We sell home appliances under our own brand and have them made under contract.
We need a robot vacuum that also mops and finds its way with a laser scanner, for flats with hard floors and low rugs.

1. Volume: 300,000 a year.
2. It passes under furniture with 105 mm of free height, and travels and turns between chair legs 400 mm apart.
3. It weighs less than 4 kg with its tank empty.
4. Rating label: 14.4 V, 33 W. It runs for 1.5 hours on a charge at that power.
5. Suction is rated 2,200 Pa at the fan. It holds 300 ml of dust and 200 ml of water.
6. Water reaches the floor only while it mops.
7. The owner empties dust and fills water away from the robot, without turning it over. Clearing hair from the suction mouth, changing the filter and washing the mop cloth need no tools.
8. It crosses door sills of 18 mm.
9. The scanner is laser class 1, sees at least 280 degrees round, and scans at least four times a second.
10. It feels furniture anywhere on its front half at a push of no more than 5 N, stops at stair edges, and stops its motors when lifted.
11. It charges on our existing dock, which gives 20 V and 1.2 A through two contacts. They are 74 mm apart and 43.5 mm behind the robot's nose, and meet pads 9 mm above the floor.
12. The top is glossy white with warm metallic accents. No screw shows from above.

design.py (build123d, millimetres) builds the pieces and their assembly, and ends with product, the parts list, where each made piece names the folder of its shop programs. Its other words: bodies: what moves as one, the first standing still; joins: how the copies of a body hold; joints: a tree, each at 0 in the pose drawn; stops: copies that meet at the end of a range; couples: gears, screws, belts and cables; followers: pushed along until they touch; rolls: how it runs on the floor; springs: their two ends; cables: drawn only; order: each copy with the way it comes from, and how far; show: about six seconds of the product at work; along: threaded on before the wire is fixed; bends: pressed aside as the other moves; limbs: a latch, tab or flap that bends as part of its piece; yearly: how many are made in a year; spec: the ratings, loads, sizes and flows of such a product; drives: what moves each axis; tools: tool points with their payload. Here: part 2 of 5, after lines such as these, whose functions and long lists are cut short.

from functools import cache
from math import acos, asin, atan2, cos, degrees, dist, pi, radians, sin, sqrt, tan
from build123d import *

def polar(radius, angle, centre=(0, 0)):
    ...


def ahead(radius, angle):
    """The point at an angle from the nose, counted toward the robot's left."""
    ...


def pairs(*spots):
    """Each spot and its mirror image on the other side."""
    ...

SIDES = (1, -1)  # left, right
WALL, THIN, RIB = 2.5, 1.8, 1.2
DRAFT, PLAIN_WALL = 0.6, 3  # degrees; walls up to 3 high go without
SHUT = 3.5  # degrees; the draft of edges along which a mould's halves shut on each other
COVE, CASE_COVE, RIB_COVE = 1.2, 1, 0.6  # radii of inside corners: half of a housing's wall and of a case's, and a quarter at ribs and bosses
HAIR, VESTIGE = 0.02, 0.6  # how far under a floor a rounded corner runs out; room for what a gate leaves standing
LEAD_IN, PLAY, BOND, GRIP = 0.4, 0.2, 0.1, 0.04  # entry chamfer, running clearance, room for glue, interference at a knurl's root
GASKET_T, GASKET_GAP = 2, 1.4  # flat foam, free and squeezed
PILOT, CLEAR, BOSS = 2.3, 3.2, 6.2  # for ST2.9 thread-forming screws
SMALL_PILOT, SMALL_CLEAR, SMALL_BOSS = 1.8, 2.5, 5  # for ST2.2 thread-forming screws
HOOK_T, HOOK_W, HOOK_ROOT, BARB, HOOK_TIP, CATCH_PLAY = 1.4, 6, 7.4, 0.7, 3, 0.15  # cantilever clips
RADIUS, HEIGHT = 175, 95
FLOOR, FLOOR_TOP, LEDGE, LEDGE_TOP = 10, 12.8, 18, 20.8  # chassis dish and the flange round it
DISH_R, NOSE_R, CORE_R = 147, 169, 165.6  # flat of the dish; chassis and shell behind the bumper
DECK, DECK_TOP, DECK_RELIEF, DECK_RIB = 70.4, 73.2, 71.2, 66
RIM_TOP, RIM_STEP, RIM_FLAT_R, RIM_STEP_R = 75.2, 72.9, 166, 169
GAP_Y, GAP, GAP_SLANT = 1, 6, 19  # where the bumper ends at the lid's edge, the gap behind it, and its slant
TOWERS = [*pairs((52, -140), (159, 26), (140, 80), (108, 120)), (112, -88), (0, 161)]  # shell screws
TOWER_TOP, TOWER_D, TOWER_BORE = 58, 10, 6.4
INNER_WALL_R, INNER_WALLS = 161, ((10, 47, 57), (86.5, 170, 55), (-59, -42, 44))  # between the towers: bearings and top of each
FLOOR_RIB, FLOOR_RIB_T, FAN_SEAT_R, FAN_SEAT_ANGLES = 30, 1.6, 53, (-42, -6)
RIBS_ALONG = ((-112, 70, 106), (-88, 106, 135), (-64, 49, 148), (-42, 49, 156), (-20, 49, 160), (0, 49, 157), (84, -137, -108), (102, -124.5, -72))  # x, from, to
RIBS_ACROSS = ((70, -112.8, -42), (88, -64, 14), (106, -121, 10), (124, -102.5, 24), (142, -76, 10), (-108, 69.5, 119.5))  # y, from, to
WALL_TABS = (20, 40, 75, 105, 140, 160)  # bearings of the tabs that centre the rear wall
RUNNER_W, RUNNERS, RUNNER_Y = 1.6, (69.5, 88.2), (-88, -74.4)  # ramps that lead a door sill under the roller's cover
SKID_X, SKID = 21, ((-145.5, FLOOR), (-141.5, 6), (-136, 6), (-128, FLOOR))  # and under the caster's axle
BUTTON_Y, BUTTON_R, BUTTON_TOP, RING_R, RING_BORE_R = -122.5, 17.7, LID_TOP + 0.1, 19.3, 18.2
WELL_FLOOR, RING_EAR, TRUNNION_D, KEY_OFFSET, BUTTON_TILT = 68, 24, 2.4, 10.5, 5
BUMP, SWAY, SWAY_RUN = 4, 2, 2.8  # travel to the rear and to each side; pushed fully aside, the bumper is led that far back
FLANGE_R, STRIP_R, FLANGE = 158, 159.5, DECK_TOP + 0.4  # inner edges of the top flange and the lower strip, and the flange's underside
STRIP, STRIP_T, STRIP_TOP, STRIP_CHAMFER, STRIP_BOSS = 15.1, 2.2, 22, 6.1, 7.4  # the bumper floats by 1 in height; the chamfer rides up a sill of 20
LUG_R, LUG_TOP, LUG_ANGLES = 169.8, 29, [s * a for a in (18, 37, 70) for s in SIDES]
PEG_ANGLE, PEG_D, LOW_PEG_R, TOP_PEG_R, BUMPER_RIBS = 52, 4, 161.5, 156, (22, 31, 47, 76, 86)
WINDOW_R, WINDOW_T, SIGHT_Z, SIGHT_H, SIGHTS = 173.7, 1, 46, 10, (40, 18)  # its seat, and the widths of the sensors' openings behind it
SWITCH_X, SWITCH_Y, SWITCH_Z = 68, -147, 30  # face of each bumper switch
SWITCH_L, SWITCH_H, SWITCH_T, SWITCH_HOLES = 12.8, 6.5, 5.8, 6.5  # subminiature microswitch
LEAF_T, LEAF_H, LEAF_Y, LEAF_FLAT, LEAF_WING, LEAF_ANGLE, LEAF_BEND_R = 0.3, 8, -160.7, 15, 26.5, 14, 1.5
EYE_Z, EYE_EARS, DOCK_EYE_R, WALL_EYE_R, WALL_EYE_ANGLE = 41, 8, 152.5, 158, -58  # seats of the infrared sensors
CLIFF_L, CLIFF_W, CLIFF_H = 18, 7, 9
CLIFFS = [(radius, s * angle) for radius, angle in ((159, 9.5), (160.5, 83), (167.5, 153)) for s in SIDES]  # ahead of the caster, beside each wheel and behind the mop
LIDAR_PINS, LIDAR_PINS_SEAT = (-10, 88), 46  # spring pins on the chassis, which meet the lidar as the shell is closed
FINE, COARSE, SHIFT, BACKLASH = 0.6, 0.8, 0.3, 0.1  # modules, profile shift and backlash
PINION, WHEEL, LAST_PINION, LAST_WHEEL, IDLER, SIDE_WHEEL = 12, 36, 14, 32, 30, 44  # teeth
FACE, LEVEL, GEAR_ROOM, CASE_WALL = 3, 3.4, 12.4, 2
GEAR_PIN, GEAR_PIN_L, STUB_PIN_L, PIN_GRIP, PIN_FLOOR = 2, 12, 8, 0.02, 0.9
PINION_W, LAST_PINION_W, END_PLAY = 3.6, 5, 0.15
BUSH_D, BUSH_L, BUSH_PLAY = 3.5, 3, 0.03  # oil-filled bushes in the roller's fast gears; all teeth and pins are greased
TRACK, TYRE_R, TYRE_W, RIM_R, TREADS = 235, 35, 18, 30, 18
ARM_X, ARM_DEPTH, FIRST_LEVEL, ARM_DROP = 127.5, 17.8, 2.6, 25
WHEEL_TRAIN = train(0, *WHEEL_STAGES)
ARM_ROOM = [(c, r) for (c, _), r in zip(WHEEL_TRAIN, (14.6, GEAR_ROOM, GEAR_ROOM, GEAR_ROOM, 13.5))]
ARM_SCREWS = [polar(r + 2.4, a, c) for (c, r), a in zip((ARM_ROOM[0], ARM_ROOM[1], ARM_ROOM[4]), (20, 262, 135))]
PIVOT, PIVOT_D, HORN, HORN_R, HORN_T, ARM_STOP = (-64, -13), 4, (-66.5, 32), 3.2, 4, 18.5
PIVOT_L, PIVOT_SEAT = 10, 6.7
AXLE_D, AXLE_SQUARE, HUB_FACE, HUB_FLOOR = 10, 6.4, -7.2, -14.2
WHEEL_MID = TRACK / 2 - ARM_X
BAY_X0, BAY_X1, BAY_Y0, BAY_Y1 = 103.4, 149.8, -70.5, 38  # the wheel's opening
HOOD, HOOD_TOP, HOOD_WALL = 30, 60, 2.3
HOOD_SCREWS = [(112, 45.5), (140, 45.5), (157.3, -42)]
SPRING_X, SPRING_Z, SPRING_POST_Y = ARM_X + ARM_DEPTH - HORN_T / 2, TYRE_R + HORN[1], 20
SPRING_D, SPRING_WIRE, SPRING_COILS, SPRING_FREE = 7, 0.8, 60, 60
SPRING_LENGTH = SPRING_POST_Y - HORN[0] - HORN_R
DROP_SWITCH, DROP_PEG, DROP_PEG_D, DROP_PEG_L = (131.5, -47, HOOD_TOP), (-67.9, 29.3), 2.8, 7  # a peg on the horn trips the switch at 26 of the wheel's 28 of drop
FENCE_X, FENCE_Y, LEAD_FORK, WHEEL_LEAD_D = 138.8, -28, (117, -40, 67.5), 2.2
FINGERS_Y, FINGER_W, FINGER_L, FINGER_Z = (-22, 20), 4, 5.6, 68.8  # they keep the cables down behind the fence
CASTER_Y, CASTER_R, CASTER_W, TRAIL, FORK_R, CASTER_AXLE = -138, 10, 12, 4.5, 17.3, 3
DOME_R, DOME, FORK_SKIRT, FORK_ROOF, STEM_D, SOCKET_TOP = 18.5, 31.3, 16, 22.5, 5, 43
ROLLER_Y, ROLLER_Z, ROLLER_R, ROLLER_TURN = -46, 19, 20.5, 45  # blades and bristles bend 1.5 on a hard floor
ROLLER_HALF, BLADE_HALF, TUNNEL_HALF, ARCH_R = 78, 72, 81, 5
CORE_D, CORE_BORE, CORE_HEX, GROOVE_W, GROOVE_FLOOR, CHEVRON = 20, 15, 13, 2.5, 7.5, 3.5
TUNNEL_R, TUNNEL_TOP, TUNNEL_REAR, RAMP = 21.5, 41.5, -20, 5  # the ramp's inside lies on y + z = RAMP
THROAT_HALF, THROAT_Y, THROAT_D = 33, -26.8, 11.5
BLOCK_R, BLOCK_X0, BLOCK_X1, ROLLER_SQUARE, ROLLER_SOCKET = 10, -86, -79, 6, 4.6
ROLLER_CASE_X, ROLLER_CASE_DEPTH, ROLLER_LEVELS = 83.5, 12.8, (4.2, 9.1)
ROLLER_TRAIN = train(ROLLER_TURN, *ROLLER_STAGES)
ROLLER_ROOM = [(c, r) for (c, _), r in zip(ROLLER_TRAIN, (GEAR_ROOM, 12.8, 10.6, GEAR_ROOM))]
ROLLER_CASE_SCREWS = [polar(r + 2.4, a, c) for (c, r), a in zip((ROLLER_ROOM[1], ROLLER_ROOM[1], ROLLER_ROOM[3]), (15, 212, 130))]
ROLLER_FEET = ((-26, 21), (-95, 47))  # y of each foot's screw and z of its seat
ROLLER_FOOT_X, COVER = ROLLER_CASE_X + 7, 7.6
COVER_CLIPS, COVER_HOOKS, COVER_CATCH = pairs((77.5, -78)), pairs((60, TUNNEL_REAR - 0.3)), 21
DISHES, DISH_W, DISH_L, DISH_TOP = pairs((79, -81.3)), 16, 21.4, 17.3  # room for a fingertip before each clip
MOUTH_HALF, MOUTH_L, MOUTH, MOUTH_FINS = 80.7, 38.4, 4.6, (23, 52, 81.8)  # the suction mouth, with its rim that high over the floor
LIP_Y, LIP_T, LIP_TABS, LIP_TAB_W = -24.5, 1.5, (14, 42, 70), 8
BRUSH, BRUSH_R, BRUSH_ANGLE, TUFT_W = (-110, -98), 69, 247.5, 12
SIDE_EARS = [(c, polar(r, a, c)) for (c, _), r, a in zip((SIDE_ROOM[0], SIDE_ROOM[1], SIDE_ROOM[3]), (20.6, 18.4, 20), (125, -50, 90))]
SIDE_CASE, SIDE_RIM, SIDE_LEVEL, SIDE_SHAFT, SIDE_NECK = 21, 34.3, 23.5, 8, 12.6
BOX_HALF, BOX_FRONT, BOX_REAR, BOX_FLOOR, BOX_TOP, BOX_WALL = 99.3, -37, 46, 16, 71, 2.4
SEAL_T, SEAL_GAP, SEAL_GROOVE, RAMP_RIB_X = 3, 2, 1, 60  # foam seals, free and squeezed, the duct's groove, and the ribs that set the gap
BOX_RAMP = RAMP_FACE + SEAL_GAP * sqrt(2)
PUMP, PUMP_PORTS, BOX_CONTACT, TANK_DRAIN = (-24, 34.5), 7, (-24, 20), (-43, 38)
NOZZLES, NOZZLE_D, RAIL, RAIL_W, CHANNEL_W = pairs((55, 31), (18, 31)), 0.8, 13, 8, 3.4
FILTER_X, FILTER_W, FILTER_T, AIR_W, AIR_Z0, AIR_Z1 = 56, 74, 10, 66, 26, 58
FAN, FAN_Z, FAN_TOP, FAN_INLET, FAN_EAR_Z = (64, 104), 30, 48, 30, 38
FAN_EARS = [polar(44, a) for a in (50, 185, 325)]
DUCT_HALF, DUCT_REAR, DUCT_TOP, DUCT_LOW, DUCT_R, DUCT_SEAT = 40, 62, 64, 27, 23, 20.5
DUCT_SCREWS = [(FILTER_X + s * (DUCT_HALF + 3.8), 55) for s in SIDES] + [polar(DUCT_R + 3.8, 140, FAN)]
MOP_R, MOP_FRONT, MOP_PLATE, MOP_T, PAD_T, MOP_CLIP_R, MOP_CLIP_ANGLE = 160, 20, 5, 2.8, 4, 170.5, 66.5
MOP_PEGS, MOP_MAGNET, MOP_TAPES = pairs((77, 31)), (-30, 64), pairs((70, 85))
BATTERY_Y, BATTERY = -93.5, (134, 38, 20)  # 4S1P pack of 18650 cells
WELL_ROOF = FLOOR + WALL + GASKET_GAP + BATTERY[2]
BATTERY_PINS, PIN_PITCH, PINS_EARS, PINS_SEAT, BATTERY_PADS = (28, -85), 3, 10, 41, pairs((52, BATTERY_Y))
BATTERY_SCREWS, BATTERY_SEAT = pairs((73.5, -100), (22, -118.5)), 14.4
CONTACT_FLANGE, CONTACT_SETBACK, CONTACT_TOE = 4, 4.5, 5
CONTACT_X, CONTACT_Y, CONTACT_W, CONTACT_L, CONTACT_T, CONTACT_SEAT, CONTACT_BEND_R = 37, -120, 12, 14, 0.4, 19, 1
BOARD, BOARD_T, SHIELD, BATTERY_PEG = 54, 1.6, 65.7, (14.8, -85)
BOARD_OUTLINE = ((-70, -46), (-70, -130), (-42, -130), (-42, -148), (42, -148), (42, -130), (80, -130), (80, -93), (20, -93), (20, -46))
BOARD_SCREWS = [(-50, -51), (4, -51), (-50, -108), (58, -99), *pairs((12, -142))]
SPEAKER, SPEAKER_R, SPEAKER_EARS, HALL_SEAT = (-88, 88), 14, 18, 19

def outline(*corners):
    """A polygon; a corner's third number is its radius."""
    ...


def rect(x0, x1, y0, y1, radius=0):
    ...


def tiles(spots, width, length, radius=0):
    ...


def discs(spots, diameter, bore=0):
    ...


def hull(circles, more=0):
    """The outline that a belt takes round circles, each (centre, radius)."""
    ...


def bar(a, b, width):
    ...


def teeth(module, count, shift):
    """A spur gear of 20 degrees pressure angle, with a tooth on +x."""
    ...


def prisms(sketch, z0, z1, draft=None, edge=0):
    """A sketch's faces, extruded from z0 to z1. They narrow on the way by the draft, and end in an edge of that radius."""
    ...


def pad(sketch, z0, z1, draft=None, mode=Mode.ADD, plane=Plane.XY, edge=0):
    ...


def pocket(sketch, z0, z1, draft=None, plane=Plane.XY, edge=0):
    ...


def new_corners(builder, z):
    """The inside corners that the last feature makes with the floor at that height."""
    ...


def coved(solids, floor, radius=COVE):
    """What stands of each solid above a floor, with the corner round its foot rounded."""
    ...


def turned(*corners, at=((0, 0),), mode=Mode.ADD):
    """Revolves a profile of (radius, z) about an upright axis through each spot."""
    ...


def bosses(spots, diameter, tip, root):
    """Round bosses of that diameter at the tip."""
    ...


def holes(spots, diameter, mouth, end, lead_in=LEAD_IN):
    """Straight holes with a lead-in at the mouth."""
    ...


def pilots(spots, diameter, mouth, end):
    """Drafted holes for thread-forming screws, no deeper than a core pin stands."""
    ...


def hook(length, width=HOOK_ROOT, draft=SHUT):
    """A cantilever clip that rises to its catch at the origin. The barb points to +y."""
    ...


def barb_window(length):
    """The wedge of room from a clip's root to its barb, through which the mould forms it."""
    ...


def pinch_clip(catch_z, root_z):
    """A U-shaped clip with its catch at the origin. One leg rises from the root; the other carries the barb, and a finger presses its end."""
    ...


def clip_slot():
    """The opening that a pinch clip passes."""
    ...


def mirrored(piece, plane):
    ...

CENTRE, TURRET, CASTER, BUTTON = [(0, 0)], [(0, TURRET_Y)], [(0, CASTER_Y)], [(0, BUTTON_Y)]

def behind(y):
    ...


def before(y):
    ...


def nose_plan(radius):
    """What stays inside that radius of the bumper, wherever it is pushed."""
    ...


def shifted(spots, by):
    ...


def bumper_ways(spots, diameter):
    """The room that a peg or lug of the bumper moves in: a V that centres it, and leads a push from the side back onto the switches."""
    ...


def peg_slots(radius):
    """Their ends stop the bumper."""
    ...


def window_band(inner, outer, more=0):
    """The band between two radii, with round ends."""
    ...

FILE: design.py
def strip_outside():
    with BuildPart(mode=Mode.PRIVATE) as body:
        turned((0, STRIP), (RADIUS - STRIP_CHAMFER, STRIP), (RADIUS, STRIP + STRIP_CHAMFER), (RADIUS, STRIP_TOP), (0, STRIP_TOP))
    return body.part


@cache
def make_bumper_strip():
    """It closes the bumper under the chassis's flange, and leaves the cliff sensors a view."""
    plate, screws = STRIP + STRIP_T, [ahead(LUG_R, angle) for angle in LUG_ANGLES]
    with BuildPart() as strip:
        turned((STRIP_R, STRIP), (RADIUS + 1, STRIP), (RADIUS + 1, STRIP_TOP), (NOSE_R + 1.6, STRIP_TOP), (NOSE_R + 0.6, plate + 0.8), (NOSE_R - 0.2, plate), (STRIP_R, plate))
        with Locations(*[Rot(0, 0, angle) for _, angle in CLIFFS[:4]]):
            pocket(tiles([(0, -STRIP_R - 0.5)], CLIFF_L + 14, CLIFF_W + 2 * BUMP, 3), STRIP, plate)
        bosses(screws, STRIP_BOSS, STRIP_TOP, STRIP)
        add(strip_outside(), mode=Mode.INTERSECT)
        pad(before(GAP_Y), STRIP, STRIP_TOP, mode=Mode.INTERSECT)
        pad(discs(pairs(ahead(LOW_PEG_R, PEG_ANGLE)), PEG_D), plate, LEDGE_TOP - 0.9)
        pocket(discs(screws, 4.9), STRIP, STRIP_TOP - 2)
        holes(screws, SMALL_CLEAR, STRIP_TOP - 2, STRIP_TOP, 0)
    return strip.part


@cache
def make_sensor_window():
    """Dark sheet that is clear to infrared, bonded into the bumper's recess."""
    with BuildPart() as window:
        add(window_band(WINDOW_R, WINDOW_R + WINDOW_T))
    return window.part


@cache
def make_leaf_spring():
    """Its ear lies on z = 0, its back on y = 0."""
    inner, outer, top = LEAF_BEND_R, LEAF_BEND_R + LEAF_T, -LEAF_BEND_R - 1
    ear = EYE_EARS + 3.5
    with BuildSketch(mode=Mode.PRIVATE) as wing:
        bend = (LEAF_FLAT, -outer)
        start, end = [[polar(r, 90 - a, bend) for r in (outer, inner)] for a in (0, LEAF_ANGLE)]
        tip = [polar(LEAF_WING, -LEAF_ANGLE, p) for p in end]
        with BuildLine():
            Polyline(start[0], (0, 0), (0, -LEAF_T), start[1])
            CenterArc(bend, outer, 90, -LEAF_ANGLE)
            CenterArc(bend, inner, 90, -LEAF_ANGLE)
            Polyline(end[0], *tip, end[1])
        make_face()
        mirror(about=Plane.YZ)
    with BuildPart() as leaf:
        pad(wing.sketch, top, top - LEAF_H, 0)
        reach = -LEAF_Y - DOCK_EYE_R
        pad(outline((0, top), (0, 0, inner), (reach + 3.5, 0), (reach + 3.5, LEAF_T), (-LEAF_T, LEAF_T, outer), (-LEAF_T, top)), -ear, ear, 0, plane=Plane.YZ)
        holes(pairs((EYE_EARS, reach)), SMALL_CLEAR, 0, LEAF_T, 0)
    return leaf.part


# ---- Chassis: all of it lies under the skin

def tunnel(more=0):
    """The roller's tunnel, with the ramp that the box sits on; with more, its outside."""
    bottom, top, ramp = FLOOR + (1 if more else -1), TUNNEL_TOP + more, RAMP + more * sqrt(2)
    front, rear, block = ROLLER_Y - TUNNEL_R - more, TUNNEL_REAR + more, BLOCK_R + PLAY + more
    with BuildPart(mode=Mode.PRIVATE) as seat:
        pad(outline((ROLLER_Y - block - 0.15, bottom), (ROLLER_Y - block + 0.1, ROLLER_Z + block, block - 0.3), (ROLLER_Y + block - 0.1, ROLLER_Z + block, block - 0.3), (ROLLER_Y + block + 0.15, bottom)), -100, 0, 0, plane=Plane.YZ)
        pad(rect(BLOCK_X0 - 6.5 - more, -TUNNEL_HALF + 2, -100, 0), bottom, top, mode=Mode.INTERSECT)
        fillet(seat.faces().sort_by(Axis.X)[0].edges().sort_by(Axis.Z)[1:], COVE + more)
    with BuildPart(mode=Mode.PRIVATE) as body:
        pad(outline((front - 0.2, bottom), (front + 0.2, top, TUNNEL_R + more - 0.5), (ramp - top, top), (rear - 0.2, ramp - rear + 0.2), (rear, bottom)), -100, 100, 0, plane=Plane.YZ)
        pad(rect(-TUNNEL_HALF - more, TUNNEL_HALF + more, -100, 0), bottom, top + 1, mode=Mode.INTERSECT)
        ends = body.faces().sort_by(Axis.X)
        fillet([edge for end in (ends[0], ends[-1]) for edge in end.edges().sort_by(Axis.Z)[1:]], COVE + more)
        add(seat.part)
        if more:
            fillet([edge for edge in body.edges(Select.NEW) if edge.center().Z > bottom + 1], COVE + RIB_COVE)
    return body.part


def drive_way():
    """The opening in the floor that the roller's gear case stands in, and the arch in the tunnel's end that leads to it."""
    top, slope = ROLLER_Z + ARCH_R, tan(radians(SHUT))
    with BuildPart(mode=Mode.PRIVATE) as way:
        pad(hull([((ROLLER_Y, ROLLER_Z), ARCH_R), ((ROLLER_Y, 0), ARCH_R + ROLLER_Z * slope)]), TUNNEL_HALF - 1, ROLLER_CASE_X + 3, 0, plane=Plane.YZ)
        pad(outline((0, FLOOR - 1), (ROLLER_CASE_X + (top - FLOOR + 2) * slope, FLOOR - 1), (ROLLER_CASE_X, top + 1), (0, top + 1)), 0, RADIUS, 0, Mode.INTERSECT, Plane.XZ)
        pad(rect(ROLLER_CASE_X - 0.2, ROLLER_CASE_X + ROLLER_CASE_DEPTH + THIN + 0.4, ROLLER_Y - 14.6, ROLLER_Y + 13.6), FLOOR - 1, FLOOR_TOP + COVE, 0)
    return way.part


def hook_windows():
    """The windows in the tunnel's rear wall, in which the cover's hooks catch."""
    return prisms(tiles(COVER_HOOKS, HOOK_W + 1.4, 6), COVER_CATCH, TUNNEL_TOP, -SHUT)


def socket_slit():
    """It parts the caster's socket into two jaws."""
    return prisms(tiles(CASTER, RIB, 12), DOME + WALL + 1, SOCKET_TOP + 1, -SHUT)[0]


def battery_well(more=0):
    return tiles([(0, BATTERY_Y)], BATTERY[0] + 2 + 2 * more, BATTERY[1] + 1.2 + 2 * more, 2 + more)


def battery_ears(more=0):
    """The plan of the four ears on the battery cover."""
    with BuildSketch(mode=Mode.PRIVATE) as sketch:
        add(bar(*BATTERY_SCREWS[:2], 7 + 2 * more))
        add([bar(spot, (spot[0], BATTERY_Y - 10), 7 + 2 * more) for spot in BATTERY_SCREWS[2:]])
    return sketch.sketch


def wheel_opening(more=0):
    return rect(BAY_X0 - more, BAY_X1 + more, BAY_Y0 - more, BAY_Y1 + more, 4 + more)


def curved_wall(centre, radius, start, end):
    return discs([centre], 2 * radius + WALL, 2 * radius - WALL) & outline(centre, polar(2 * radius, start, centre), polar(2 * radius, end, centre))


def stem_bore():
    """The caster socket's bore, with the bead that snaps into the stem's groove."""
    radius, bead = STEM_D / 2 + 0.02, SOCKET_TOP - 2
    with BuildPart(mode=Mode.PRIVATE) as bore:
        turned((0, DOME - 1), (radius + LEAD_IN, DOME - 1), (radius + LEAD_IN, DOME), (radius, DOME + LEAD_IN), (radius, bead), (radius - 0.35, bead + 0.8), (radius - 0.35, SOCKET_TOP), (0, SOCKET_TOP), at=CASTER)
    return bore.part


def eye_screws(radius, angle):
    return [polar(way * EYE_EARS, angle, ahead(radius, angle)) for way in SIDES]


def cliff_place(radius, angle):
    return Pos(*ahead(radius, angle), LEDGE_TOP) * Rot(0, 0, angle)


def ramp_ribs():
    """They set the throat seal's gap, and wedge the box back against the duct's seal."""
    face = BOX_RAMP - CATCH_PLAY
    with BuildPart(mode=Mode.PRIVATE) as ribs:
        pad(tiles(pairs((RAMP_RIB_X, THROAT_Y)), THIN, 10), TUNNEL_TOP + WALL, ROLLER_Z + 6, -DRAFT)
        pocket(outline((-50, face + 50), (0, face), (0, HEIGHT)), -BOX_HALF, BOX_HALF, 0, Plane.YZ)
    return ribs.part


def fins(profile, distances):
    """Fins under the floor with that side view, at each distance to both sides of the middle."""
    (front, _), (rear, _) = profile[0], profile[-1]
    with BuildPart(mode=Mode.PRIVATE) as ribs:
        pad(tiles(pairs(*[(x, 0) for x in distances]), RUNNER_W, 2 * RADIUS), FLOOR + 0.5, 0)
        pad(outline((front - 0.5, FLOOR + 0.5), *profile, (rear, FLOOR + 0.5)), -RADIUS, RADIUS, 0, Mode.INTERSECT, Plane.YZ)
    return ribs.part


RUNNER = ((RUNNER_Y[0], FLOOR), (RUNNER_Y[1] - 1, COVER), (RUNNER_Y[1], COVER))
PINS_SCREWS = shifted([(0, way * PINS_EARS) for way in SIDES], BATTERY_PINS)

SWITCH_SCREWS = pairs(*[(SWITCH_X + way * SWITCH_HOLES / 2, SWITCH_Y + SWITCH_H - 2) for way in SIDES])
SPEAKER_SCREWS = [(SPEAKER[0] + way * SPEAKER_EARS, SPEAKER[1]) for way in SIDES]
HALL_SCREW = (MOP_MAGNET[0], MOP_MAGNET[1] + 9)
SIDE_SCREWS = shifted([ear for _, ear in SIDE_EARS], BRUSH)
LIDAR_PINS_SCREWS = shifted(pairs((PINS_EARS, 0)), LIDAR_PINS)
MOP_CLIPS = [Rot(0, 0, side * MOP_CLIP_ANGLE) * Pos(0, MOP_CLIP_R, LEDGE_TOP) for side in SIDES]
DISH_ROOF = DISH_TOP + 2.2
ROLLER_CLIPS = [Pos(*spot, DISH_ROOF) * Rot(0, 0, 180) for spot in COVER_CLIPS]
ROLLER_HOOKS = [Pos(*spot, COVER_CATCH) for spot in COVER_HOOKS]


@cache
def make_chassis():
    rise, floor, root, half = LEDGE - FLOOR, FLOOR_TOP - FLOOR, FLOOR + 1, FLOOR_RIB_T / 2
    both = [Pos(), Pos(-BAY_X0 - BAY_X1, 0)]
    with BuildSketch(mode=Mode.PRIVATE) as flange:
        add(nose_plan(NOSE_R))
        add(tiles(pairs((CORE_R - SWAY + 10, GAP_Y + GAP)), 20, 16), mode=Mode.SUBTRACT)
        add(bumper_ways([ahead(LUG_R, angle) for angle in LUG_ANGLES], STRIP_BOSS + 1), mode=Mode.SUBTRACT)
        add(discs(CENTRE, 2 * RADIUS) & behind(GAP_Y + GAP))
    # Each group of bosses: spots, diameter, top, pilot, end of the pilot
    deep = FLOOR_TOP + PLAY
    screw_bosses = [
        (pairs(*HOOD_SCREWS[:2]), BOSS, HOOD, PILOT, LEDGE), (pairs(HOOD_SCREWS[2]), BOSS, HOOD, PILOT, LEDGE_TOP),
        (SIDE_SCREWS, BOSS, SIDE_RIM - PLAIN_WALL, PILOT, LEDGE_TOP), (DUCT_SCREWS, BOSS, DUCT_SEAT, PILOT, FLOOR_TOP - 0.4),
        ([(ROLLER_FOOT_X, ROLLER_FEET[0][0])], BOSS, ROLLER_FEET[0][1], PILOT, deep),
        (SWITCH_SCREWS, SMALL_BOSS - 0.4, SWITCH_Z, SMALL_PILOT, LEDGE_TOP), (eye_screws(WALL_EYE_R, WALL_EYE_ANGLE), SMALL_BOSS, EYE_Z, SMALL_PILOT, LEDGE_TOP + 2),
        (pairs((CONTACT_X, CONTACT_Y)), SMALL_BOSS, CONTACT_SEAT, SMALL_PILOT, FLOOR_TOP - 0.4), ([*SPEAKER_SCREWS, HALL_SCREW], SMALL_BOSS, HALL_SEAT, SMALL_PILOT, deep),
        (BATTERY_SCREWS, SMALL_BOSS, LEDGE_TOP, 0, 0), (eye_screws(DOCK_EYE_R, 0), SMALL_BOSS, EYE_Z, SMALL_PILOT, DOME + 1.5),
        (BOARD_SCREWS[:2], BOSS, BOARD, PILOT, TUNNEL_TOP + 2), (BOARD_SCREWS[2:], BOSS, BOARD, PILOT, WELL_ROOF + 2), (PINS_SCREWS, SMALL_BOSS, PINS_SEAT, SMALL_PILOT, WELL_ROOF + RIB)]
    # Tall posts are cored from below: spots, top
    posts = [(shifted(FAN_EARS, FAN), FAN_EAR_Z), ([(ROLLER_FOOT_X, ROLLER_FEET[1][0])], ROLLER_FEET[1][1]), (LIDAR_PINS_SCREWS, LIDAR_PINS_SEAT)]
    # Walls, with the corners at their feet rounded on the floor, on the flange or on both
    inner = [*tunnel(WALL).solids(), *prisms(battery_well(WALL), root, WELL_ROOF + WALL, edge=COVE + WALL), *prisms(tiles(DISHES, DISH_W + 4.4, DISH_L + 4.4, 3), root, DISH_ROOF),
             *prisms(rect(-BOX_HALF, FILTER_X - DUCT_HALF - 12, BOX_REAR + 1.8, BOX_REAR + 1.8 + WALL), DUCT_TOP, root, -DRAFT),  # rear wall of the box's bay
             *prisms(curved_wall(FAN, FAN_SEAT_R, *FAN_SEAT_ANGLES), FAN_TOP, root, -DRAFT),  # it shuts in the blower's noise
             *prisms(discs([BRUSH], SIDE_NECK + 5), root, SIDE_CASE)]
    across = [*prisms(discs(CASTER, 2 * (DOME_R + WALL)), root, DOME + WALL, edge=COVE + WALL), *[place * wall for place in both for wall in prisms(wheel_opening(2.4), root, HOOD)]]
    outer = [wall for start, end, top in INNER_WALLS for wall in prisms(curved_wall((0, 0), INNER_WALL_R, start, end), top, LEDGE + 1, -DRAFT)]
    with BuildPart(mode=Mode.PRIVATE) as flange_coves:
        add(coved(across + outer, LEDGE_TOP))
        pad(flange.sketch - discs(CENTRE, 2 * (DISH_R - 1 + rise)), LEDGE_TOP, LEDGE_TOP + 2, mode=Mode.INTERSECT)
    with BuildPart() as chassis:
        pad(flange.sketch, LEDGE, LEDGE_TOP)
        turned((0, FLOOR), (DISH_R + 2, FLOOR), (DISH_R + rise + 2, LEDGE + 1), (0, LEDGE + 1))
        turned((0, FLOOR_TOP), (DISH_R - 1, FLOOR_TOP), (DISH_R - 1 + rise, LEDGE_TOP), (0, LEDGE_TOP), mode=Mode.SUBTRACT)
        # What stands on the floor
        for wall in (*coved(inner + across, FLOOR_TOP), *outer, flange_coves.part, ramp_ribs()):
            add(wall)
        turned((DISH_R - 3, root), (DISH_R - 3, FLOOR_TOP - HAIR), (DISH_R - 1, FLOOR_TOP - HAIR, 2), (DISH_R + 1, FLOOR_TOP - HAIR + 2), (DISH_R + 1, FLOOR_TOP))  # rounds the floor into the dish's slope
        pad(battery_ears(2), root, BATTERY_SEAT + 2)
        bosses(CASTER, STEM_D + 3, SOCKET_TOP, DOME + 1)
        bosses(TOWERS, TOWER_D, TOWER_TOP, root)
        for rib in (*[rect(x - half, x + half, y0, y1) for x, y0, y1 in RIBS_ALONG], *[rect(x0, x1, y - half, y + half) for y, x0, x1 in RIBS_ACROSS]):
            pad(rib, FLOOR_RIB, root, -DRAFT)
        for spots, diameter, top, _, _ in screw_bosses:
            bosses(spots, diameter, top, root)
        for spots, top in posts:
            bosses(spots, BOSS + 1.6, top, root)
        pad(tiles([(0, BUTTON_Y + 16)], 12, THIN), WELL_ROOF + 1, BOARD)  # backs the board under the keys
        pad(discs([SPEAKER], 2 * SPEAKER_R, 2 * SPEAKER_R - 3), FLOOR_TOP, FLOOR_TOP + PLAIN_WALL)
        pad(tiles([BOX_CONTACT], 15, 9) - tiles([BOX_CONTACT], 12 + BOND, 6 + BOND) - tiles(shifted([BOX_CONTACT], (-7, 0)), 4, 3), FLOOR_TOP, FLOOR_TOP + 1.8)
        with Locations(*[Rot(0, 0, angle) for angle in WALL_TABS]):
            pad(rect(RADIUS - WALL - 4.3, RADIUS - WALL - 0.3, -0.8, 0.8), LEDGE_TOP, LEDGE_TOP + PLAIN_WALL)
        turned((DISH_R, FLOOR), (DISH_R + rise, LEDGE, COVE), (RADIUS + 5, LEDGE), (RADIUS + 5, FLOOR), mode=Mode.SUBTRACT)
        add([fins(RUNNER, RUNNERS), fins(SKID, [SKID_X])])
        # Rooms that open downward
        add(tunnel(), mode=Mode.SUBTRACT)
        pocket(battery_well(), FLOOR, WELL_ROOF, edge=COVE)
        pocket(battery_ears(PLAY), FLOOR, BATTERY_SEAT)
        pocket(tiles([(0, battery_well().bounding_box().max.Y)], 8, 2 * VESTIGE), FLOOR, FLOOR + WALL)  # clears the cover's gate
        pocket(tiles(DISHES, DISH_W, DISH_L, 1.5), FLOOR, DISH_TOP, edge=COVE)
        pilots(BATTERY_SCREWS, SMALL_PILOT, BATTERY_SEAT, LEDGE_TOP - RIB)
        pocket(discs(CASTER, 2 * DOME_R), FLOOR, DOME, edge=COVE)
        add(stem_bore(), mode=Mode.SUBTRACT)
        add(socket_slit(), mode=Mode.SUBTRACT)
        with Locations(*both):
            for end in (FLOOR - 1, HOOD + 1):
                pad(wheel_opening(), LEDGE + 1.2, end, -DRAFT, Mode.SUBTRACT)
        pad(discs([BRUSH], SIDE_NECK + 2 * PLAY), SIDE_CASE, FLOOR - 1, -DRAFT, Mode.SUBTRACT)
        pad(discs(TOWERS, TOWER_BORE), TOWER_TOP - 2.4, FLOOR - 1, -DRAFT, Mode.SUBTRACT)
        holes(TOWERS, CLEAR, TOWER_TOP - 2.4, TOWER_TOP, 0)
        for spots, top in posts:
            pad(discs(spots, 4.4), top - 11, FLOOR - 1, -DRAFT, Mode.SUBTRACT)
            pilots(spots, PILOT, top, top - 9.5)
        for spots, _, top, pilot, end in screw_bosses:
            if pilot:
                pilots(spots, pilot, top, end)
        # Seats of the arms' pivot pins
        pivot_y, pivot_z, seat = PIVOT[0], TYRE_R + PIVOT[1], (PIVOT_D + PLAY) / 2
        for side in SIDES:
            pocket(outline((pivot_y - seat, pivot_z - seat, seat - 0.1), (pivot_y + seat, pivot_z - seat, seat - 0.1), (pivot_y + seat + 0.15, HOOD), (pivot_y - seat - 0.15, HOOD)), side * (BAY_X0 - 3), side * (BAY_X1 + 3), 0, Plane.YZ)
        # The throat, the rear clips' windows, and the way to the roller's gear case
        pad(tiles([(0, THROAT_Y)], 2 * THROAT_HALF, THROAT_D, 3), 25, 45, -DRAFT, Mode.SUBTRACT)
        add([*hook_windows(), drive_way()], mode=Mode.SUBTRACT)
        # Openings in the floor and the flange
        pocket(tiles(pairs((CONTACT_X, CONTACT_Y - CONTACT_SETBACK - CONTACT_L / 2)), CONTACT_W + 0.6, CONTACT_L + 0.8), FLOOR, FLOOR_TOP)
        with Locations(*[cliff_place(*cliff) for cliff in CLIFFS]):
            pocket(tiles(CENTRE, CLIFF_L + PLAY, CLIFF_W + PLAY), 0, -floor)
        pocket(peg_slots(LOW_PEG_R), LEDGE, LEDGE_TOP)
        with Locations(*ROLLER_CLIPS):
            pocket(clip_slot(), 0, DISH_TOP - DISH_ROOF - COVE, 0)
        with Locations(*MOP_CLIPS):
            pocket(clip_slot(), COVE, -floor, 0)
        holes(NOZZLES, 6, FLOOR_TOP, FLOOR)
        holes(MOP_PEGS, 4 + PLAY, FLOOR, FLOOR_TOP)
        holes([SPEAKER] + [polar(7, 60 * k, SPEAKER) for k in range(6)], 3, FLOOR, FLOOR_TOP, 0)
        pocket(tiles([BATTERY_PINS], 7, 13, 1), WELL_ROOF, WELL_ROOF + WALL)
    return chassis.part


@cache
def make_battery_cover():
    with BuildPart() as cover:
        pad(battery_ears(), FLOOR, BATTERY_SEAT, 1.2)
        pocket(battery_well(-0.3), FLOOR, BATTERY_SEAT, 0)
        pad(battery_well(-0.3), FLOOR, FLOOR + WALL)
        add(fins(RUNNER, [RUNNERS[0] / 3]))
        holes(BATTERY_SCREWS, 4.6, FLOOR, BATTERY_SEAT - 2, 0)
        holes(BATTERY_SCREWS, SMALL_CLEAR, BATTERY_SEAT - 2, BATTERY_SEAT, 0)
    return cover.part


@cache
def make_battery_pad():
    """Foam on the cover, which presses the pack up against its spring pins."""
    with BuildPart() as foam:
        pad(tiles(CENTRE, 20, 24, 2), 0, GASKET_T)
    return foam.part


@cache
def make_charging_contact():
    """Its flange lies on z = 0 round the screw; the pad hangs through the floor ahead of it."""
    t, inner, outer = CONTACT_T, CONTACT_BEND_R, CONTACT_BEND_R + CONTACT_T
    low, rear, front = FLOOR - 1 - CONTACT_SEAT, -CONTACT_SETBACK, -CONTACT_SETBACK - CONTACT_L
    with BuildPart() as contact:
        pad(outline((CONTACT_FLANGE, 0), (CONTACT_FLANGE, t), (rear - t, t, outer), (rear - t, low + t, inner), (front + t, low + t, inner), (front + t, low + CONTACT_TOE), (front, low + CONTACT_TOE), (front, low, outer), (rear, low, outer), (rear, 0, inner)), -CONTACT_W / 2, CONTACT_W / 2, 0, plane=Plane.YZ)
        holes(CENTRE, SMALL_CLEAR, 0, t, 0)
    return contact.part


def board_plan():
    return outline(*[(x, y, 3) for x, y in BOARD_OUTLINE])


@cache
def make_main_board():
    with BuildPart() as board:
        pad(board_plan(), 0, BOARD_T)
        holes(BOARD_SCREWS, CLEAR, 0, BOARD_T, 0)
        holes([BATTERY_PEG], 3, 0, BOARD_T, 0)  # for the peg of a Molex Micro-Fit 43650 header
    return board.part


@cache
def make_board_shield():
    """A clear tray that keeps drips off the board; four of the board's screws hold it."""
    wells, seat = BOARD_SCREWS[:4], BOARD + BOARD_T
    with BuildPart() as shield:
        pad(board_plan() & rect(-100, 100, BOARD_OUTLINE[1][1], 0), SHIELD - RIB, SHIELD)
        pocket(discs(BUTTON, 2 * RING_R) + bar(BUTTON[0], (0, BUTTON_Y + RING_EAR), 9), SHIELD - RIB, SHIELD)
        pad(discs(wells, 8.8), SHIELD - RIB, seat)
        pocket(discs(wells, 6.4), SHIELD, seat + RIB)
        holes(wells, CLEAR, seat, seat + RIB, 0)
    return shield.part


# ---- Caster

@cache
def make_caster_fork():
    cheeks = pairs((CASTER_W / 2 + PLAY + 1.2, TRAIL))
    with BuildPart() as fork:
        turned((0, FORK_ROOF), (FORK_R - 1.9, FORK_ROOF, 1), (FORK_R - THIN, FORK_SKIRT), (FORK_R, FORK_SKIRT), (FORK_R - 0.15, FORK_ROOF + WALL, 3), (4.8, FORK_ROOF + WALL, 1), (4.7, DOME), (0, DOME))
        pad(tiles(cheeks, 2.4, 11), FORK_ROOF + 1, CASTER_R - 3.5)
        holes(CENTRE, STEM_D + PLAY, FORK_ROOF, DOME)
        add(caster_axle_bore(), mode=Mode.SUBTRACT)
    return fork.part


def caster_axle_bore():
    with BuildPart(mode=Mode.PRIVATE) as bore:
        pad(discs([(TRAIL, CASTER_R)], CASTER_AXLE - GRIP), -FORK_R, FORK_R + 5, 0, plane=Plane.YZ)
    return bore.part


@cache
def make_caster_wheel():
    half = CASTER_W / 2
    with BuildPart() as wheel:
        turned((0, -half), (CASTER_R - 0.5, -half, 2), (CASTER_R, 0), (CASTER_R - 0.5, half, 2), (0, half))
        for way in SIDES:
            pocket(discs(CENTRE, 2 * CASTER_R - 6, CASTER_AXLE + 4.5), way * half, way * 1.2)
        holes(CENTRE, CASTER_AXLE + PLAY, half, -half)
    return wheel.part


STEM_GROOVE = (STEM_D - 0.8, SOCKET_TOP - 2, SOCKET_TOP + 0.1)  # diameter, from, to

STEM_PROFILE = [(0, FORK_ROOF - 1.8), (4, FORK_ROOF - 1.8), (4, FORK_ROOF - PLAY), (STEM_D / 2, FORK_ROOF - PLAY), (STEM_D / 2, SOCKET_TOP + 1.5), (STEM_D / 2 - 0.6, SOCKET_TOP + 3), (0, SOCKET_TOP + 3)]


@cache
def make_caster_stem():
    with BuildPart() as stem:
        turned(*STEM_PROFILE)
        pocket(discs(CENTRE, 2 * STEM_D, STEM_GROOVE[0]), *STEM_GROOVE[1:])
    return stem.part


# ---- Gears and their cases

def pinion(shaft):
    with BuildPart() as gear:
        pad(teeth(FINE, PINION, SHIFT), 0, 4, 0)
        holes(CENTRE, shaft - GRIP, 0, 4, 0.3)
    return gear.part


def cluster(wheel_shift, module, count, width, bore=GEAR_PIN + PLAY):
    """A wheel from z = 0, with a pinion on top."""
    with BuildPart() as gear:
        pad(teeth(FINE, WHEEL, wheel_shift), 0, FACE, 0)
        pad(teeth(module, count, SHIFT), FACE, FACE + width, 0)
        holes(CENTRE, bore, 0, FACE + width, 0.3)
    return gear.part


@cache
def make_motor_pinion():
    return pinion(2)


@cache
def make_roller_pinion():
    return pinion(2.3)


@cache
def make_cluster_gear():
    return cluster(-SHIFT, FINE, PINION, PINION_W)


@cache
def make_last_cluster_gear():
    return cluster(-SHIFT, COARSE, LAST_PINION, LAST_PINION_W)


@cache
def make_roller_cluster_gear():
    return cluster(SHIFT, FINE, PINION, LAST_PINION_W, BUSH_D - GRIP)


@cache
def make_idler_gear():
    with BuildPart() as gear:
        pad(teeth(FINE, IDLER, -SHIFT), 0, FACE, 0)
        holes(CENTRE, BUSH_D - GRIP, 0, FACE, 0.3)
    return gear.part


def gear_tub(room, floor, rim, ears=()):
    """The solid block of a case round the gears' room, with bosses for its cover's screws; the room is cut out later."""
    pad(hull(room, CASE_WALL), rim, floor, edge=CASE_COVE + CASE_WALL)
    if ears:
        pad(discs(ears, SMALL_BOSS), rim, floor)
        pilots(ears, SMALL_PILOT, rim, floor)


def gear_seats(seats, wall):
    """A post from the wall to each gear's face; a seat is (centre, height)."""
    for centre, height in seats:
        bosses([centre], GEAR_PIN + 2.4, height, wall)


def pin_start(gear, floor, outside):
    """A gear's pin is centred on it as far as the blind ends of its two holes allow; a gear is (centre, face, length)."""
    _, face, length = gear
    return min(max(face + (length - GEAR_PIN_L) / 2, floor + PIN_FLOOR), outside - PIN_FLOOR - GEAR_PIN_L)


def pin_seats(gears, floor, outside):
    """Blind holes in a case for the gears' pins, which the cover shuts in."""
    for gear in gears:
        holes([gear[0]], GEAR_PIN - PIN_GRIP, gear[1] - END_PLAY, pin_start(gear, floor, outside), 0.3)


def pin_guides(gears, floor, outside):
    """Blind holes in a cover that take the pins' other ends."""
    for gear in gears:
        holes([gear[0]], GEAR_PIN + PLAY / 2, gear[1] + gear[2] + END_PLAY, pin_start(gear, floor, outside) + GEAR_PIN_L + 0.1, 0.3)


def motor_screws(shafts, spacing):
    """The motor's two screws stand square to its first mesh."""
    (gear, _), (motor, _) = shafts[-2:]
    bearing = degrees(atan2(motor[1] - gear[1], motor[0] - gear[0]))
    return [polar(spacing / 2, bearing + way * 90, motor) for way in SIDES]


# ---- Drive wheels

ARM_GEARS = [(centre, FIRST_LEVEL + LEVEL * level, FACE + width) for (centre, _), level, width in zip(WHEEL_TRAIN[1:4], (2, 1, 0), (LAST_PINION_W, PINION_W, PINION_W))]  # centre, inner face, length
LAST_LEVEL, ARM_FACES = FIRST_LEVEL + 3 * LEVEL, (0, ARM_DEPTH + THIN)


@cache
def make_left_arm():
    motor, inner, outer = WHEEL_TRAIN[-1][0], BAY_X0 + 0.5 - ARM_X, BAY_X1 - 0.5 - ARM_X
    with BuildPart() as arm:
        pad(bar([p + 0.55 * (h - p) for p, h in zip(PIVOT, HORN)], HORN, 2 * HORN_R), ARM_DEPTH, ARM_DEPTH - HORN_T)
        gear_tub(ARM_ROOM, 0, ARM_DEPTH, ARM_SCREWS)
        for end in (inner, outer):
            pad(discs([PIVOT], PIVOT_D + 4), ARM_DEPTH, end)
        pad(bar(PIVOT, motor, 4), ARM_DEPTH, 0)
        pad(rect(-3, 3, 10, ARM_STOP), ARM_DEPTH, ARM_DEPTH - PLAIN_WALL)
        pad(discs([DROP_PEG], DROP_PEG_D), ARM_DEPTH - HORN_T, ARM_DEPTH - HORN_T - DROP_PEG_L)
        pocket(hull(ARM_ROOM), ARM_DEPTH, CASE_WALL, edge=CASE_COVE)
        bosses(CENTRE, AXLE_D + 3, LAST_LEVEL - END_PLAY, 1)  # its end takes the axle's inward thrust
        fillet(new_corners(arm, CASE_WALL), CASE_COVE)
        pad(discs(CENTRE, AXLE_D + 4), 1, HUB_FACE + PLAY)
        fillet(new_corners(arm, 0), CASE_COVE)
        gear_seats([(centre, face - END_PLAY) for centre, face, _ in ARM_GEARS], 1)
        pocket(discs(CENTRE, AXLE_D + PLAY), LAST_LEVEL - END_PLAY, HUB_FACE, DRAFT)
        pin_seats(ARM_GEARS, *ARM_FACES)
        holes([motor], 6.4, 0, CASE_WALL)
        holes(motor_screws(WHEEL_TRAIN, 17), 2.7, CASE_WALL, 0, 0)
        for end, way in ((inner, 1), (outer, -1)):
            holes([PIVOT], PIVOT_D - GRIP, end, end + way * PIVOT_SEAT)
            pocket(discs([PIVOT], PIVOT_D + 0.1), end, end + way * (PIVOT_SEAT - PLAIN_WALL + 0.2), 1)
            pocket(discs([PIVOT], PIVOT_D - 0.6), end + way * PIVOT_SEAT, (inner + outer) / 2 - way, DRAFT)
        holes([HORN], 2.4, ARM_DEPTH, ARM_DEPTH - HORN_T, 0)
    return arm.part


@cache
def make_left_arm_cover():
    outside = ARM_DEPTH + THIN
    with BuildPart() as cover:
        pad(hull(ARM_ROOM, CASE_WALL) + discs(ARM_SCREWS, SMALL_BOSS), ARM_DEPTH, outside)
        gear_seats([(centre, face + length + END_PLAY) for centre, face, length in ARM_GEARS], ARM_DEPTH + 1)
        pin_guides(ARM_GEARS, *ARM_FACES)
        holes(CENTRE, 8 + PLAY, ARM_DEPTH, outside, 0.3)
        holes(ARM_SCREWS, SMALL_CLEAR, outside, ARM_DEPTH, 0)
    return cover.part


@cache
def make_right_arm():
    return mirrored(make_left_arm(), Plane.XY)


@cache
def make_right_arm_cover():
    return mirrored(make_left_arm_cover(), Plane.XY)


@cache
def make_axle_gear():
    """The last wheel of the train, in one with the axle and the square that drives the road wheel."""
    face = LAST_LEVEL + 4.5
    with BuildPart() as gear:
        pad(teeth(COARSE, LAST_WHEEL, -SHIFT), LAST_LEVEL, face, 0)
        pocket(discs(CENTRE, 19, 11), face, face - 2)
        turned((0, face), (5.5, face), (5.5, ARM_DEPTH - END_PLAY), (4, ARM_DEPTH - END_PLAY), (4, ARM_DEPTH + THIN - LEAD_IN), (4 - LEAD_IN, ARM_DEPTH + THIN), (0, ARM_DEPTH + THIN))
        pad(discs(CENTRE, AXLE_D), LAST_LEVEL, HUB_FACE, DRAFT)
        pad(tiles(CENTRE, AXLE_SQUARE, AXLE_SQUARE, 0.6), HUB_FACE, HUB_FLOOR)
        pocket(discs(CENTRE, 5), ARM_DEPTH + THIN, HUB_FACE + 2)
        pilots(CENTRE, PILOT, HUB_FLOOR, HUB_FACE + 2)
    return gear.part


@cache
def make_wheel():
    back, front = WHEEL_MID - TYRE_W / 2 + 1, WHEEL_MID + TYRE_W / 2 - 1
    with BuildPart() as wheel:
        turned((0, back), (RIM_R - 0.1, back, 0.8), (RIM_R + 0.05, WHEEL_MID), (RIM_R - 0.1, front), (0, front))
        pocket(discs(CENTRE, 2 * (RIM_R - 2)), front, back + 2, 1.5, edge=CASE_COVE)
        pad(discs(CENTRE, 11.5), HUB_FACE, back + 1, -1.5)
        fillet(new_corners(wheel, back + 2), CASE_COVE)
        with PolarLocations(0, 6):
            add(coved(prisms(rect(4.5, RIM_R - 1, -0.8, 0.8), back + 1, HUB_FACE - 2, 1), back + 2, RIB_COVE))
            pad(rect(RIM_R - 1, RIM_R + 1, -3, 3), WHEEL_MID - 1, WHEEL_MID + 1)
        pocket(tiles(CENTRE, AXLE_SQUARE + 0.1, AXLE_SQUARE + 0.1, 0.5), HUB_FACE, HUB_FLOOR - VESTIGE)  # the hub seats on the axle's shoulder
        holes(CENTRE, 6.5, back, HUB_FLOOR - WALL, 0)
        holes(CENTRE, CLEAR, HUB_FLOOR - WALL, HUB_FLOOR, 0)
    return wheel.part


@cache
def make_tyre():
    """Two rows of staggered tread blocks; six pockets inside take the rim's lugs."""
    half, bore = TYRE_W / 2, RIM_R - 0.3
    with BuildPart() as tyre:
        turned((bore, -half), (TYRE_R, -half, 1.5), (TYRE_R, half, 1.5), (bore, half))
        with PolarLocations(0, 6):
            pocket(rect(RIM_R - 1, RIM_R + 0.9, -3, 3), -1, 1)
        for way in SIDES:
            with PolarLocations(0, TREADS, (2 + way) * 90 / TREADS):
                pocket(outline((TYRE_R - 2, -1.4), (TYRE_R + 1, -2.6), (TYRE_R + 1, 2.6), (TYRE_R - 2, 1.4)), way * half, way * 0.8, 2)
    return tyre.part


def tyre_hump(more=0):
    with BuildPart(mode=Mode.PRIVATE) as hump:
        pad(discs([(0, TYRE_R)], 2 * (TYRE_R + 1.3 + more)), BAY_X0, BAY_X1, 0, plane=Plane.YZ)
        pad(tiles([(TRACK / 2, 0)], TYRE_W + 3 + 2 * more, 100), HOOD_TOP - HOOD_WALL - 1 + more, RIM_TOP, mode=Mode.INTERSECT)
        fillet(hump.edges().filter_by(GeomType.ELLIPSE), THIN / 2 + more)
    return hump.part


def finger_plan():
    """The fingers that reach inboard from the fence."""
    return Sketch() + [rect(FENCE_X - FINGER_L, FENCE_X - RIB / 2 + 0.1, y - FINGER_W / 2, y + FINGER_W / 2) for y in FINGERS_Y]


def finger_windows():
    """The wedges of room under the fingers, through which the mould forms them."""
    roof = HOOD_TOP - HOOD_WALL
    with BuildPart(mode=Mode.PRIVATE) as windows:
        pad(tiles([(FENCE_X, y) for y in FINGERS_Y], 2 * (FINGER_L + PLAY), FINGER_W + 2 * PLAY), FINGER_Z, roof, -SHUT)
        pad(rect(BAY_X0, FENCE_X - RIB / 2 + 0.1, BAY_Y0, BAY_Y1), FINGER_Z, roof, -DRAFT, Mode.INTERSECT)
    return windows.part


@cache
def make_left_hood():
    roof, pivot_z = HOOD_TOP - HOOD_WALL, TYRE_R + PIVOT[1]
    lean = atan2(HORN[1] - PIVOT[1], HORN[0] - PIVOT[0]) - radians(ARM_DROP)
    stop = PIVOT[0] + HORN_R / sin(lean) + (HOOD_TOP - pivot_z) / tan(lean)  # the horn meets the end of its slot
    x, y, z = DROP_SWITCH
    with BuildPart() as hood:
        pad(wheel_opening(HOOD_WALL + 0.1), HOOD, HOOD_TOP)
        fillet(hood.faces().sort_by(Axis.Z)[-1].edges(), 2.5)
        add(tyre_hump(THIN))
        pad(bar(HOOD_SCREWS[0], shifted(HOOD_SCREWS, (0, -10))[0], 7.4) + bar(HOOD_SCREWS[1], shifted(HOOD_SCREWS, (0, -10))[1], 7.4) + bar(HOOD_SCREWS[2], shifted(HOOD_SCREWS, (-10, 0))[2], 7.4), HOOD, HOOD + 2.5)
        pocket(wheel_opening(0.1), HOOD, roof, edge=COVE)
        add(tyre_hump(), mode=Mode.SUBTRACT)
        holes(HOOD_SCREWS, CLEAR, HOOD + 2.5, HOOD, 0)
        # Keepers on the pivot pin, and the arm's upper stop
        pad(tiles([(BAY_X0 - 1.1, PIVOT[0]), (BAY_X1 + 1.1, PIVOT[0])], 1.9, PIVOT_D), HOOD, pivot_z + (PIVOT_D + PLAY) / 2)
        pad(rect(SPRING_X - 5, SPRING_X + 4, -1.2, 1.2), roof + 1, TYRE_R + ARM_STOP)
        # The spring's post, and the horn's slot
        pad(rect(SPRING_X - 2, SPRING_X + 2, SPRING_POST_Y, SPRING_POST_Y + 4.4, 1), SPRING_Z + PLAIN_WALL, HOOD_TOP - 1, -DRAFT)
        pocket(rect(SPRING_X - HORN_T / 2 - 0.8, SPRING_X + HORN_T / 2 + 0.8, BAY_Y0 + 0.4, stop), roof - COVE, HOOD_TOP, 0)
        pocket(rect(SPRING_X - HORN_T / 2 - DROP_PEG_L - 0.6, SPRING_X, BAY_Y0 + 0.4, DROP_PEG[0] + DROP_PEG_D), roof - COVE, HOOD_TOP, 0)  # the peg passes here in assembly
        # A fence between the cables and the spring, with fingers over them; a fork that holds the motor's lead, pegs for the drop switch, and the lead's slot
        pad(rect(FENCE_X - RIB / 2, FENCE_X + RIB / 2, FENCE_Y, SPRING_POST_Y + 4), DECK - PLAY, HOOD_TOP - 1, -DRAFT)
        pad(finger_plan(), FINGER_Z, DECK - PLAY)
        add(finger_windows(), mode=Mode.SUBTRACT)
        pad(tiles([(LEAD_FORK[0], LEAD_FORK[1] + way * (WHEEL_LEAD_D + THIN) / 2) for way in SIDES], 2.4, THIN - 0.1), LEAD_FORK[2] + 2, HOOD_TOP - 1, -DRAFT)
        pad(discs(shifted(pairs((SWITCH_HOLES / 2, SWITCH_H - 2)), (x, y)), SMALL_CLEAR - 0.3), z, z + PLAIN_WALL)
        pocket(rect(BAY_X0 + 1, BAY_X0 + 10, -58, -34, 2), roof - COVE, HOOD_TOP, 0)
    return hood.part


@cache
def make_right_hood():
    return mirrored(make_left_hood(), Plane.YZ)


@cache
def make_wheel_spring():
    with BuildPart() as spring:
        pad(discs(CENTRE, SPRING_D, SPRING_D - 2 * SPRING_WIRE), 0, SPRING_LENGTH, 0)
    return spring.part


# ---- Roller

ROLLER_GEARS = [(ROLLER_TRAIN[1][0], ROLLER_LEVELS[1] - LAST_PINION_W, FACE + LAST_PINION_W), (ROLLER_TRAIN[2][0], ROLLER_LEVELS[1], FACE)]  # centre, inner face, length
ROLLER_HUB_D, ROLLER_WHEEL_W, ROLLER_FACES = 11, 4, (0, ROLLER_CASE_DEPTH + THIN)


def roller_foot_slots():
    return [(y - ROLLER_Y, z - ROLLER_Z) for y, z in ROLLER_FEET]


@cache
def make_roller_case():
    motor, screw_z = ROLLER_TRAIN[-1][0], ROLLER_FOOT_X - ROLLER_CASE_X
    with BuildPart() as case:
        gear_tub(ROLLER_ROOM, 0, ROLLER_CASE_DEPTH, ROLLER_CASE_SCREWS)
        # Two slotted feet, screwed down from above
        for (u, v), inward in zip(roller_foot_slots(), (-1, 1)):
            pad(outline((u - 4 * inward, v - 0.05), (u + 12 * inward, v - 0.05), (u + 12 * inward, v + 3.05), (u - 4 * inward, v + 3.05)), ROLLER_CASE_DEPTH, 0, DRAFT)
            pocket(outline((u - CLEAR / 2 - 0.1, -1), (u - CLEAR / 2, screw_z + CLEAR / 2, 1.5), (u + CLEAR / 2, screw_z + CLEAR / 2, 1.5), (u + CLEAR / 2 + 0.1, -1)), -v + 1, -v - 4, 0, Plane.XZ)
        pocket(hull(ROLLER_ROOM), ROLLER_CASE_DEPTH, CASE_WALL, edge=CASE_COVE)
        gear_seats([(centre, face - END_PLAY) for centre, face, _ in ROLLER_GEARS], 1)
        pad(discs(CENTRE, ROLLER_HUB_D + 4), 1, ROLLER_LEVELS[0] - END_PLAY, 0)
        fillet(new_corners(case, CASE_WALL), CASE_COVE)
        pocket(discs(CENTRE, ROLLER_HUB_D + PLAY), ROLLER_LEVELS[0], 0)
        pin_seats(ROLLER_GEARS, *ROLLER_FACES)
        holes([motor], 10.2, 0, CASE_WALL)
        holes(motor_screws(ROLLER_TRAIN, 16), 2.7, CASE_WALL, 0, 0)
    return case.part


@cache
def make_roller_case_cover():
    outside, thrust = ROLLER_CASE_DEPTH + THIN, ROLLER_LEVELS[0] + ROLLER_WHEEL_W + END_PLAY
    with BuildPart() as cover:
        pad(hull(ROLLER_ROOM, CASE_WALL) + discs(ROLLER_CASE_SCREWS, SMALL_BOSS), ROLLER_CASE_DEPTH, outside)
        gear_seats([((0, 0), thrust)] + [(centre, face + length + END_PLAY) for centre, face, length in ROLLER_GEARS], ROLLER_CASE_DEPTH + 1)
        pin_guides(ROLLER_GEARS, *ROLLER_FACES)
        holes(CENTRE, GEAR_PIN - PIN_GRIP, thrust, outside - PIN_FLOOR, 0.3)
        holes(ROLLER_CASE_SCREWS, SMALL_CLEAR, outside, ROLLER_CASE_DEPTH, 0)
    return cover.part


@cache
def make_roller_gear():
    """The output wheel, with the square socket that takes the roller; its blind bore keeps its pin in."""
    level = ROLLER_LEVELS[0]
    with BuildPart() as gear:
        pad(teeth(FINE, WHEEL, -SHIFT), level, level + ROLLER_WHEEL_W, 0)
        pad(discs(CENTRE, ROLLER_HUB_D), level, 0)
        pocket(tiles(CENTRE, ROLLER_SQUARE + PLAY, ROLLER_SQUARE + PLAY, 0.5), 0, ROLLER_SOCKET)
        holes(CENTRE, GEAR_PIN + PLAY, level + ROLLER_WHEEL_W, ROLLER_SOCKET + PIN_FLOOR, 0.3)
    return gear.part


def chevron(width, half):
    """The V that a blade follows along the core, which lies on x."""
    return outline((-half, -CHEVRON - width / 2), (0, CHEVRON - width / 2), (half, -CHEVRON - width / 2), (half, -CHEVRON + width / 2), (0, CHEVRON + width / 2), (-half, -CHEVRON + width / 2))


def core_bore(side):
    """Half of the core's hollow: a hexagon for the drive cap at +x, a bearing seat at -x."""
    plane = Plane(origin=(0, 0, 0), x_dir=(0, 1, 0), z_dir=(side, 0, 0))
    with BuildSketch(mode=Mode.PRIVATE) as mouth:
        RegularPolygon(CORE_HEX / 2, 6, major_radius=False) if side > 0 else Circle((CORE_BORE + BOND) / 2)
    with BuildPart(mode=Mode.PRIVATE) as bore:
        pad(mouth.sketch, ROLLER_HALF - 5, ROLLER_HALF, 0, plane=plane)
        pad(discs(CENTRE, CORE_HEX - 0.1), ROLLER_HALF - 5, 0, DRAFT, plane=plane)
    return bore.part


@cache
def make_roller_core():
    with BuildPart() as core:
        pad(discs(CENTRE, CORE_D), -ROLLER_HALF, ROLLER_HALF, 0, plane=Plane.YZ)
        add([core_bore(side) for side in SIDES], mode=Mode.SUBTRACT)
        with Locations(*[Rot(90 * k, 0, 0) for k in range(4)]):
            pocket(chevron(GROOVE_W, BLADE_HALF), GROOVE_FLOOR, GROOVE_FLOOR + PLAIN_WALL)
    return core.part


def roller_strip(root, tip):
    """A strip that stands in a groove of the core and is trimmed to the roller's diameter."""
    floor = GROOVE_FLOOR
    with BuildPart() as strip:
        pad(chevron(root, BLADE_HALF), floor, floor + PLAIN_WALL)
        pad(chevron(tip, BLADE_HALF), floor + PLAIN_WALL, ROLLER_R + 1)
        pad(discs(CENTRE, 2 * ROLLER_R), -ROLLER_HALF, ROLLER_HALF, 0, Mode.INTERSECT, Plane.YZ)
    return strip.part


@cache
def make_roller_blade():
    """Both blades are moulded onto the core in one shot, with a collar at each end that ties them down."""
    with BuildPart() as blades:
        with Locations(Rot(0, 0, 0), Rot(180, 0, 0)):
            add(roller_strip(GROOVE_W, 1.4))
        for way in SIDES:
            pad(discs(CENTRE, CORE_D + 4, CORE_D), way * BLADE_HALF, way * (BLADE_HALF + WALL), plane=Plane.YZ)
    return blades.part


@cache
def make_bristle_strip():
    return roller_strip(GROOVE_W - BOND, 1.5)


@cache
def make_drive_cap():
    """On z, from the core's end outward: a hexagon in the core, a flange against hair, and the square."""
    tip = ROLLER_CASE_X + ROLLER_SOCKET - 2 * PLAY - ROLLER_HALF
    with BuildSketch(mode=Mode.PRIVATE) as plug:
        RegularPolygon((CORE_HEX - BOND) / 2, 6, major_radius=False)
    with BuildPart() as cap:
        pad(plug.sketch, 0, -PLAIN_WALL)
        pad(discs(CENTRE, CORE_D + 8), 0, 2)
        pad(discs(CENTRE, 9), 2, ROLLER_CASE_X - ROLLER_HALF - 0.3)
        pad(tiles(CENTRE, ROLLER_SQUARE, ROLLER_SQUARE, 0.8), ROLLER_CASE_X - ROLLER_HALF - 0.3, tip)
        pocket(discs(CENTRE, 9), -PLAIN_WALL, 0)
        pocket(discs(CENTRE, 3), 0, tip - 2)
    return cap.part


@cache
def make_bearing_block():
    """On z, from its outer face toward the roller; flat below, where the cover holds it up."""
    length, half = BLOCK_X1 - BLOCK_X0, BLOCK_R
    plan = outline((-half, FLOOR - ROLLER_Z), (half, FLOOR - ROLLER_Z), (half, half, half - 0.1), (-half, half, half - 0.1))
    with BuildPart() as block:
        pad(plan, length, 0)
        pocket(outline((2 - half, FLOOR - ROLLER_Z + 2, 1), (half - 2, FLOOR - ROLLER_Z + 2, 1), (half - 2, half - 2, half - 2.1), (2 - half, half - 2, half - 2.1)), 0, length - 2)
        turned((0, length), (4, length), (4, -ROLLER_HALF - BLOCK_X0), (3 - BOND / 2, -ROLLER_HALF - BLOCK_X0), (3 - BOND / 2, length + 5.6), (2.6, length + 6), (0, length + 6))
        pocket(discs(CENTRE, 2.6), length - 2, length + 4.5)
    return block.part


@cache
def make_roller_cover():
    x0, x1, front, rear = BLOCK_X0 - 9, ROLLER_CASE_X - 0.6, -73, -14
    mouth, rim = tiles([(0, ROLLER_Y)], 2 * MOUTH_HALF, MOUTH_L, 1), ROLLER_Y - MOUTH_L / 2 - 2.2
    with BuildPart() as cover:
        # The mouth's rim, with fins that lead a sill under it
        pad(tiles(pairs(*[(x, 0) for x in MOUTH_FINS]), RUNNER_W, 2 * RADIUS), COVER, MOUTH)
        pad(outline((front, COVER), (rim, MOUTH), (rim, COVER)), -RADIUS, RADIUS, 0, Mode.INTERSECT, Plane.YZ)
        pad(rect(-x1, x1, rim, LIP_Y + LIP_T + 1) - mouth, COVER, MOUTH)
        pad(rect(x0, x1, front, rear, 1), COVER, FLOOR)
        pocket(mouth & rect(-ROLLER_HALF + 3, ROLLER_HALF - 3, front, rear), COVER, FLOOR)
        pocket(rect(-ROLLER_HALF, MOUTH_HALF, ROLLER_Y - 13, ROLLER_Y + 13), FLOOR, COVER + 1.2)
        pocket(rect(ROLLER_HALF - 4, MOUTH_HALF, ROLLER_Y - 10.5, ROLLER_Y + 10.5), COVER, FLOOR)
        pocket(tiles([(0, LIP_Y)], 2 * ROLLER_HALF + PLAY, LIP_T + BOND), MOUTH, COVER)
        pocket(tiles(pairs(*[(x, LIP_Y) for x in LIP_TABS]), LIP_TAB_W + BOND, LIP_T + BOND), COVER, FLOOR)
        pad(rect(BLOCK_X0 - 2.2, BLOCK_X0 - 0.1, ROLLER_Y - 8, ROLLER_Y + 8), FLOOR, FLOOR + 6)  # keeps the roller in its socket
        with Locations(*ROLLER_CLIPS):
            add(pinch_clip(DISH_ROOF, COVER))
        with Locations(*ROLLER_HOOKS):
            add(barb_window(COVER_CATCH - COVER), mode=Mode.SUBTRACT)
            add(hook(COVER_CATCH - COVER))
    return cover.part
